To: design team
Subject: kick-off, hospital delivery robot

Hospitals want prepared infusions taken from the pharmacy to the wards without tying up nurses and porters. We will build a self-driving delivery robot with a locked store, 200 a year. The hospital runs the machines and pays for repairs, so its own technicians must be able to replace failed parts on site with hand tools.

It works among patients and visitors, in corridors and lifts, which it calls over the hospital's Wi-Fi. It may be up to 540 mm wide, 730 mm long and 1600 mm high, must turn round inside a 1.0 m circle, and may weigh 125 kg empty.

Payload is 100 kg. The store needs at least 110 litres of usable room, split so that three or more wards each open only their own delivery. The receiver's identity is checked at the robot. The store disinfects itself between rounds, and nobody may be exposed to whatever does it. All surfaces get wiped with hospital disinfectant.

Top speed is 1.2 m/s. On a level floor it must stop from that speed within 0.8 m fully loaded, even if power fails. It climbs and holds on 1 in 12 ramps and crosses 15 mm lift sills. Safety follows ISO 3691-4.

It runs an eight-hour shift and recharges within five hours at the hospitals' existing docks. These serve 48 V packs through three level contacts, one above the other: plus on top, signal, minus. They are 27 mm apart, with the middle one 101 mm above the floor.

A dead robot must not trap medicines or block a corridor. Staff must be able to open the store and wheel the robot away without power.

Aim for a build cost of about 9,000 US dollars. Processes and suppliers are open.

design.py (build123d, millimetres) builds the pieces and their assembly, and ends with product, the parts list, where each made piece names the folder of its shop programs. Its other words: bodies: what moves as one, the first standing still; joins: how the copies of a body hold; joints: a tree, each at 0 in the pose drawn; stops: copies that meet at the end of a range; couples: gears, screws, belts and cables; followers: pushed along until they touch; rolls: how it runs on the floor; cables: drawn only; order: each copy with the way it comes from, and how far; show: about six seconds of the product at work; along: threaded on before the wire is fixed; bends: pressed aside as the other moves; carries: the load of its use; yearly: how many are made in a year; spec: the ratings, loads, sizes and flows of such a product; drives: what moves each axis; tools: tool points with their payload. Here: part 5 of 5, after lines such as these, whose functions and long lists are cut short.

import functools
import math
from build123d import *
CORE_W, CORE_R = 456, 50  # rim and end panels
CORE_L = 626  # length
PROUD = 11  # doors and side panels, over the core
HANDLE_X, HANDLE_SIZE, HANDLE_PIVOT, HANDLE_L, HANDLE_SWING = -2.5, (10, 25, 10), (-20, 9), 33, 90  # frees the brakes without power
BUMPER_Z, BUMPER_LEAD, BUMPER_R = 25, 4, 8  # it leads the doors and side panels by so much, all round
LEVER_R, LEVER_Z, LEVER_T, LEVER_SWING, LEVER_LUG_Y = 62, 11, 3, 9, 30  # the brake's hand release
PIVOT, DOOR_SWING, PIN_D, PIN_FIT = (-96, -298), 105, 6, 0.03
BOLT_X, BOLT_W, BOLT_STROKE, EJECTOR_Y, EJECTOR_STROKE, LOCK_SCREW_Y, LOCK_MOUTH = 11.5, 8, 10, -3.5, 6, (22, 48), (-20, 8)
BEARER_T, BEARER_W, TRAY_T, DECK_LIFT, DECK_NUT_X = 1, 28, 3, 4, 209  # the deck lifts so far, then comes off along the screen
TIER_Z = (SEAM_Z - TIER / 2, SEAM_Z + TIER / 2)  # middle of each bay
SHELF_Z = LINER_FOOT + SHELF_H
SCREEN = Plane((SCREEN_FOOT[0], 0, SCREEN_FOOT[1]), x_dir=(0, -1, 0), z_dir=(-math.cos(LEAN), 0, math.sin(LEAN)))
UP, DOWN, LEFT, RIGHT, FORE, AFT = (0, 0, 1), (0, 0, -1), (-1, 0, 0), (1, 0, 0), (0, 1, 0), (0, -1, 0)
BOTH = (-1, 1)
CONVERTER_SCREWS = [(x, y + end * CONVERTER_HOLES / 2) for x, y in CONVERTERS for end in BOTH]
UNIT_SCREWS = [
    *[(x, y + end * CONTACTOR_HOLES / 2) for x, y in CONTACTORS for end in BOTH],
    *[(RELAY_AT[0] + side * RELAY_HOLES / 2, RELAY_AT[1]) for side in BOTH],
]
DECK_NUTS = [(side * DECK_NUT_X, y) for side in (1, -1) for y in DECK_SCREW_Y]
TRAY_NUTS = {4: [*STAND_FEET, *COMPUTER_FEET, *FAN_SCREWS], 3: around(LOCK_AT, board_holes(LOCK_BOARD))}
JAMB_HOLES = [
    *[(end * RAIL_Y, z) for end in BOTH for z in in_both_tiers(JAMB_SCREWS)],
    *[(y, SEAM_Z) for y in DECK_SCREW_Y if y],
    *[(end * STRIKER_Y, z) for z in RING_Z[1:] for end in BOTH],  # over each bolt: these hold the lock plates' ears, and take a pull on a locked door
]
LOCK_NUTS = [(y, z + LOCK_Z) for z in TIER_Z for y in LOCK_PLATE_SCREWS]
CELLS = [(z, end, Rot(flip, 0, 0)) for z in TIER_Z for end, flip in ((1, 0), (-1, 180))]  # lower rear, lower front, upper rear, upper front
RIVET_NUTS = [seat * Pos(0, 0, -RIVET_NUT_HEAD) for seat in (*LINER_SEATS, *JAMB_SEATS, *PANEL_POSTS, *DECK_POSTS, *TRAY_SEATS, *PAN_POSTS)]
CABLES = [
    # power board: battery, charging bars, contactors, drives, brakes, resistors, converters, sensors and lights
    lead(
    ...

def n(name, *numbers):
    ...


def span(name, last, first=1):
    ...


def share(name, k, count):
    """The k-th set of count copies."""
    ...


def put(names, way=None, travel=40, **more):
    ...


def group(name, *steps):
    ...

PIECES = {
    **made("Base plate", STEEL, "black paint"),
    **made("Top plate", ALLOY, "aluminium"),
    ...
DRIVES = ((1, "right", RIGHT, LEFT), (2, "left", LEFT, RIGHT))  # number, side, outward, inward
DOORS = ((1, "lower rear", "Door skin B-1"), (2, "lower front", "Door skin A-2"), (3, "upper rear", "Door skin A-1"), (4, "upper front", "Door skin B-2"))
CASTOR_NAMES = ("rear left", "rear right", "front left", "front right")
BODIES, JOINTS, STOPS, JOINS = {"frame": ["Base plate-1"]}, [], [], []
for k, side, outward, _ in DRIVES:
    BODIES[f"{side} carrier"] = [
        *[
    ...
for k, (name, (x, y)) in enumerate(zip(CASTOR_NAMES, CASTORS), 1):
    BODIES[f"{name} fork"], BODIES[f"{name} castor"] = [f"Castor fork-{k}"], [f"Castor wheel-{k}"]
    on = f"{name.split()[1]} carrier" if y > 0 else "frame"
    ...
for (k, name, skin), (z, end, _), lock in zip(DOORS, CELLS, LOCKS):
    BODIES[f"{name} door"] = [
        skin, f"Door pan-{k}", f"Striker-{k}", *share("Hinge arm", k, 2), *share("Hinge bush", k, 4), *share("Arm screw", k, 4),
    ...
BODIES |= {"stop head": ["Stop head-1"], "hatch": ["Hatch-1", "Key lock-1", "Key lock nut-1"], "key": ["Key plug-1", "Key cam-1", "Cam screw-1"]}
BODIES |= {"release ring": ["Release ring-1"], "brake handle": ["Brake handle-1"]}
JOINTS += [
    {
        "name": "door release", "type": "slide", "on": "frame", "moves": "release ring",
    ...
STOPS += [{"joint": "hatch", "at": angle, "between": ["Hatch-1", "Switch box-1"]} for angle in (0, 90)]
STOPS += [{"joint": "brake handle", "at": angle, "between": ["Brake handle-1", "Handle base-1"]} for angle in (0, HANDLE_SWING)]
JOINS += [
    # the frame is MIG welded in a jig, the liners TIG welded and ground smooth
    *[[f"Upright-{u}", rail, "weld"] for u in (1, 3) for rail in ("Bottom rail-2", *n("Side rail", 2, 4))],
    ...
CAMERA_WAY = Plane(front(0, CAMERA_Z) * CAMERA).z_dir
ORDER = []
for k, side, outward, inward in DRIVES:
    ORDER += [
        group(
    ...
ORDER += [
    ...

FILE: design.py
    group(
        "frame", put("Upright-1"), put(["Bottom rail-2", *n("Side rail", 2, 4)], LEFT), put("Upright-3", FORE), put(span("End rail", 6), RIGHT),
        put(n("Upright", 2, 4), RIGHT),
        put(["Bottom rail-1", *n("Side rail", 1, 3)], RIGHT), put(span("Cross rail", 2), DOWN), put("Hinge post-1", AFT), put("Hinge post-2", FORE), put(span("Cable clip", 3), FORE),
        put(span("Cable clip", 5, 4), AFT),
        *[put([f"Rivet nut-{k}" for k, nut_at in enumerate(RIVET_NUTS, 1) if Plane(nut_at).z_dir == Vector(way)], way) for way in (UP, DOWN, LEFT, RIGHT, FORE, AFT)],
        put(span("Pan standoff", 4), DOWN), put("Cabinet pan-1", DOWN, 60), put(span("Pan screw", 4), DOWN),
    ),
    *[group(
        f"liner {k}", put(f"Liner wall-{k}"), put(f"Liner floor-{k}", DOWN), put(f"Divider-{k}", LEFT, 420), put(f"Liner roof-{k}", UP),
        put(share("Lamp nut", k, 4), UP), put(share("Roof grommet", k, 2), UP),
        *[
            step
            for j in (2 * k - 1, 2 * k) for step in (
                put([f"Lamp batten-{j}", f"Lamp tube-{j}"], path=[[0, 0, -10], [-360, 0, 0]]),
                put(f"Lamp guard-{j}", path=[[0, 0, -50], [-360, 0, 0]]), put(share("Lamp screw", j, 2), path=[[0, 0, -60], [-360, 0, 0]]),
            )
        ],
    ) for k in (1, 2)],
    group("jamb", put("Jamb-1"), put(span("Jamb nut", len(LOCK_NUTS)), RIGHT), put(span("Door gasket", 4), LEFT)),
    *[group(
        f"locks {k}", put(f"Lock plate-{k}"), *[put([f"Lock case-{j}", f"Lock bolt-{j}", f"Lock ejector-{j}"], RIGHT) for j in (2 * k - 1, 2 * k)],
        put(share("Lock screw", k, 4), LEFT),
    ) for k in (1, 2)],
    *[step for k, end in enumerate([end for _, end, _ in CELLS for _ in BOTH], 1) for step in (
        group(f"arm {k}", put(f"Hinge arm-{k}"), put(f"Hinge bush-{2 * k - 1}", DOWN), put(f"Hinge bush-{2 * k}", UP)),
        group(
            f"hinge {k}", put(f"Hinge block-{k}"), put(f"@arm {k}", path=[[0, 12 * end, 0], [-40, 0, 0]]), put(f"Hinge washer-{k}", (0, end, 0)), put(f"Hinge pin-{k}", UP),
        ),
    )],
    *[group(
        f"door {k}", put(f"Door pan-{k}"), put(share("Striker nut", k, 2), DOWN), put(share("Door stile", k, 2), LEFT), put(f"Striker-{k}", UP),
        put(f"@hinge {2 * k - 1}", DOWN), put(share("Arm screw", k, 4)[:2], DOWN),
        put(f"@hinge {2 * k}", UP), put(share("Arm screw", k, 4)[2:] + share("Striker screw", k, 2), UP),
    ) for k in range(1, 5)],
    group("tray", put("Electronics tray-1"), put(span("Tray nut", len(TRAY_NUTS[4])) + span("Board nut", 4), DOWN)),
    group("hatch", put("Hatch-1"), put(["Key lock-1", "Key plug-1"], AFT), put("Key lock nut-1", FORE), put("Key cam-1", FORE), put("Cam screw-1", FORE)),
    group(
        "switch box", put("Switch box-1"), put(["Release body-1", "Release ring-1"], path=[[0, -3, 0], [4, 0, 0], [0, -40, 0]]),
        put(["Handle base-1", "Brake handle-1"], AFT), put("Main switch-1", AFT), put(span("Release screw", 4), FORE),
        put("@hatch", path=[[5, 0, 0], [0, -30, 0]]), put("Hatch pin-1", DOWN), put("Hatch pin-2", UP),
    ),
    group("rear panel", put("Rear panel-1"), put(["Rail rib-1", *share("Post rib", 1, 2)], FORE), put("@switch box", FORE)),
    group(
        "front panel", put("Front panel-1"), put(["Front lens-1", "Top lens-1"], FORE), put(["Front LEDs-1", "Top LEDs-1", "Camera holder-1", "Speaker-1"], AFT),
        put(span("Speaker screw", 2), FORE),
        put(["Rail rib-2", *share("Post rib", 2, 2)], AFT), put("Depth camera-1", CAMERA_WAY), put(span("Camera screw", 2), -CAMERA_WAY),
    ),
    group(
        "deck", put("Deck-1"), put(["Card reader-1", "Aerial-1"], DOWN), put(span("Deck unit screw", 4), UP),
        put(["Stop button-1", "Stop head-1"], UP), put("Start button-1", UP), put(["Stop nut-1", "Start nut-1"], DOWN),
    ),
    *[group(f"{side} rim strip", put(f"Deck bearer-{k}"), put(share("Deck nut", k, 3), DOWN), put(f"Rim strip-{k}", outward)) for k, side, outward, _ in DRIVES],
    group("bezel", put("Screen bezel-1"), put(["Display-1", "Face camera-1"], SCREEN.z_dir)),
    group("screen", put("Screen shell-1"), put(span("Screen insert", 4), -SCREEN.z_dir), put("@bezel", SCREEN.z_dir)),
    # chassis
    put("Base plate-1"),
    put(span("Plate grommet", 2), UP),
    put(span("Drop sensor", 4), DOWN),
    put(span("Drop sensor nut", 4), UP),
    put([*span("Base post", 4), *span("Plate spacer", 4), *span("Splash guard", 6)], UP),
    put(span("Plate screw", 8), DOWN),
    put(span("Guard screw", 12), UP),
    put("Battery tray-1", UP, 170),
    put("@strap 1", UP, 170),
    put("@strap 2", UP, 170),
    put(span("Strap screw", 4), UP),
    put("Battery-1", FORE, 480),
    put("Battery stop-1", FORE),
    put([*span("Contactor", 2), "Safety relay-1", "Converter 24 V-1", "Converter 12 V-1", *span("Board standoff", 4)], UP, 170),
    put(span("Unit screw", len(UNIT_SCREWS + CONVERTER_SCREWS)), UP),
    put(span("Cable saddle", 4), UP, 110),
    put("Power board-1", UP, 170),
    put(span("Board screw", 4), UP),
    put("@charger", AFT),
    put(span("Block screw", 2), DOWN),
    put("@lid", UP, 210),
    put(span("Top screw", 8), UP),
    *[put([f"Castor plate-{k}", f"Castor fork-{k}", f"Castor wheel-{k}"], DOWN, 110) for k in range(1, 5)],
    put(span("Castor screw", 16), DOWN),
    # base covers
    put("@rear shell", AFT, 330),
    put("@front shell", FORE, 330),
    put([name for k in (1, 3) for name in share("Shell screw", k, 2)], LEFT),
    put([name for k in (2, 4) for name in share("Shell screw", k, 2)], RIGHT),
    put("@bumper 1", AFT, 340),
    put("@bumper 2", FORE, 340),
    put("Slot cover-1", UP, 100),
    put(span("Slot screw", 4), UP),
    # cabinet and head
    put("@frame", UP, 60),
    put(span("Post screw", 8, 5), UP, 50),
    put("@liner 1", LEFT, 430),
    put("@liner 2", LEFT, 430),
    put(span("Liner shim", 16)[::2], LEFT),
    put(span("Liner shim", 16)[1::2], RIGHT),
    put([name for k in range(1, 9, 2) for name in share("Liner screw", k, 2)], FORE),
    put([name for k in range(2, 9, 2) for name in share("Liner screw", k, 2)], AFT),
    put(span("Panel boss", 8), RIGHT),
    put(span("Boss screw", 8), LEFT),
    put("@jamb", LEFT, 60),
    put(span("Jamb screw", len(JAMB_HOLES) - 4), LEFT),
    put("@locks 1", LEFT, 60),
    put("@locks 2", LEFT, 60),
    put(span("Lock plate screw", len(LOCK_NUTS)) + span("Ear screw", 4), LEFT),
    put("@tray", UP),
    put(span("Tray screw", 4), UP),
    put(["Computer-1", "Fan-1", *span("Board standoff", 8, 5)], UP),
    put("Screen stand-1", UP),
    put(["Lock board-1", "Fan guard-1"], UP),
    put([*span("Computer screw", 4), *span("Fan screw", 4), *span("Stand screw", 4), *span("Board screw", 8, 5)], UP, 60),
    *[step for k, (_, end, _) in enumerate(CELLS, 1) for step in (
        put(f"@door {k}", path=[[-32, 0, 0], [0, -end * 340, 0]], aside={f"Lock bolt-{k}": [0, end * BOLT_STROKE, 0]}),
        put(share("Hinge screw", k, 4), (0, -end, 0)),
    )],
    put(span("Panel standoff", 6), AFT),
    put(span("Panel standoff", 12, 7), FORE),
    put(span("Deck standoff", 3), RIGHT),
    put(span("Deck standoff", 6, 4), LEFT),
    # skins and screen
    put("@rear panel", AFT, 80),
    put(span("Panel screw", 6), AFT),
    put("@front panel", FORE, 80),
    put(span("Panel screw", 12, 7), FORE),
    *[step for k, side, outward, _ in DRIVES for step in (put(f"@{side} rim strip", outward), put(share("Deck screw", k, 3), outward))],
    put("@screen", SCREEN.z_dir, 60),
    put(span("Screen screw", 4), -SCREEN.z_dir, 120),
    put("@deck", path=[[0, 0, DECK_LIFT], list(SCREEN.y_dir * 260)]),  # it goes on and off over the fitted screen
    put(span("Deck top screw", len(DECK_NUTS)), UP),
    # side panels and door skins are bonded last, to even gaps; a side panel comes off by its bosses' screws, inside the store
    put("Side panel-1", (1, -1, 0), 170),
    put("Side panel-2", (1, 1, 0), 170),
    *[put(skin, (-1, -end, 0), 170) for (_, _, skin), (_, end, _) in zip(DOORS, CELLS)],
]

product = {
    "name": "Hospital medicine delivery robot",
    "yearly": 200,
    "pieces": PIECES,
    "bodies": BODIES,
    "joins": JOINS,
    "joints": JOINTS,
    "stops": STOPS,
    "bends": [[f"Door gasket-{k}", f"Door pan-{k}"] for k, _, _ in DOORS],
    "followers": [{"joint": f"{name} ejector", "between": [f"Lock ejector-{k}", f"Striker-{k}"], "toward": 1} for k, name, _ in DOORS],
    "couples": [
        {"follows": f"{side} brake lever", "drive": "brake handle", "ratio": LEVER_SWING / HANDLE_SWING, "cable": True}
        for k, side, _, _ in DRIVES
    ],
    "rolls": {
        "along": FORE,
        "wheels": [
            *[[f"{side} wheel", f"Tyre-{k}"] for k, side, _, _ in DRIVES],
            *[[f"{name} castor", f"Castor wheel-{k}"] for k, name in enumerate(CASTOR_NAMES, 1)],
        ],
    },
    "drives": [
        *[
            {"joint": f"{side} wheel", "by": [f"Stator-{k}", f"Magnet ring-{k}"], "rated": 8.5, "peak": 25.5, "speed": 1000, "brake": True}
            for k, side, _, _ in DRIVES  # the servo boards hold it to a walking pace, 1.2 m/s
        ],
        *[{"joint": f"{name} bolt", "by": [f"Lock case-{k}", f"Lock bolt-{k}"], "rated": 18, "peak": 18, "speed": 100} for k, name, _ in DOORS],
    ],
    "tools": [{"on": f"Liner floor-{k}", "at": [0, 0, z + SHELF_Z], "payload_kg": 50} for k, z in enumerate(TIER_Z, 1)],
    "carries": [{"on": [f"Liner floor-{k}"], "newtons": 490} for k in (1, 2)],
    "cables": CABLES,
    "order": ORDER,
    "show": [
        {"light": True, "seconds": 0.3},
        {"move": {"roll": 800}, "seconds": 1.5},
        {"move": {f"{name} bolt": BOLT_STROKE for _, name, _ in DOORS}, "seconds": 0.3},
        {"move": {f"{name} door": DOOR_SWING for _, name, _ in DOORS[2:]}, "seconds": 0.8},
        {"move": {f"{name} door": DOOR_SWING for _, name, _ in DOORS[:2]}, "seconds": 0.8},
        {"move": {f"{name} door": 0 for _, name, _ in DOORS}, "seconds": 1},
        {"move": {f"{name} bolt": 0 for _, name, _ in DOORS}, "seconds": 0.3},
        {"move": {"roll": 720, **{f"{name} swivel": 180 for name in CASTOR_NAMES}}, "seconds": 0.5},
        {"move": {"roll": 0}, "seconds": 1.2},
    ],
    "spec": {"size": [CORE_W + 2 * (PROUD + BUMPER_LEAD), CORE_L + 2 * (PROUD + BUMPER_LEAD), 1446], "grams": 100000, "volts": 48, "watts": 145, "run_hours": 8},
}
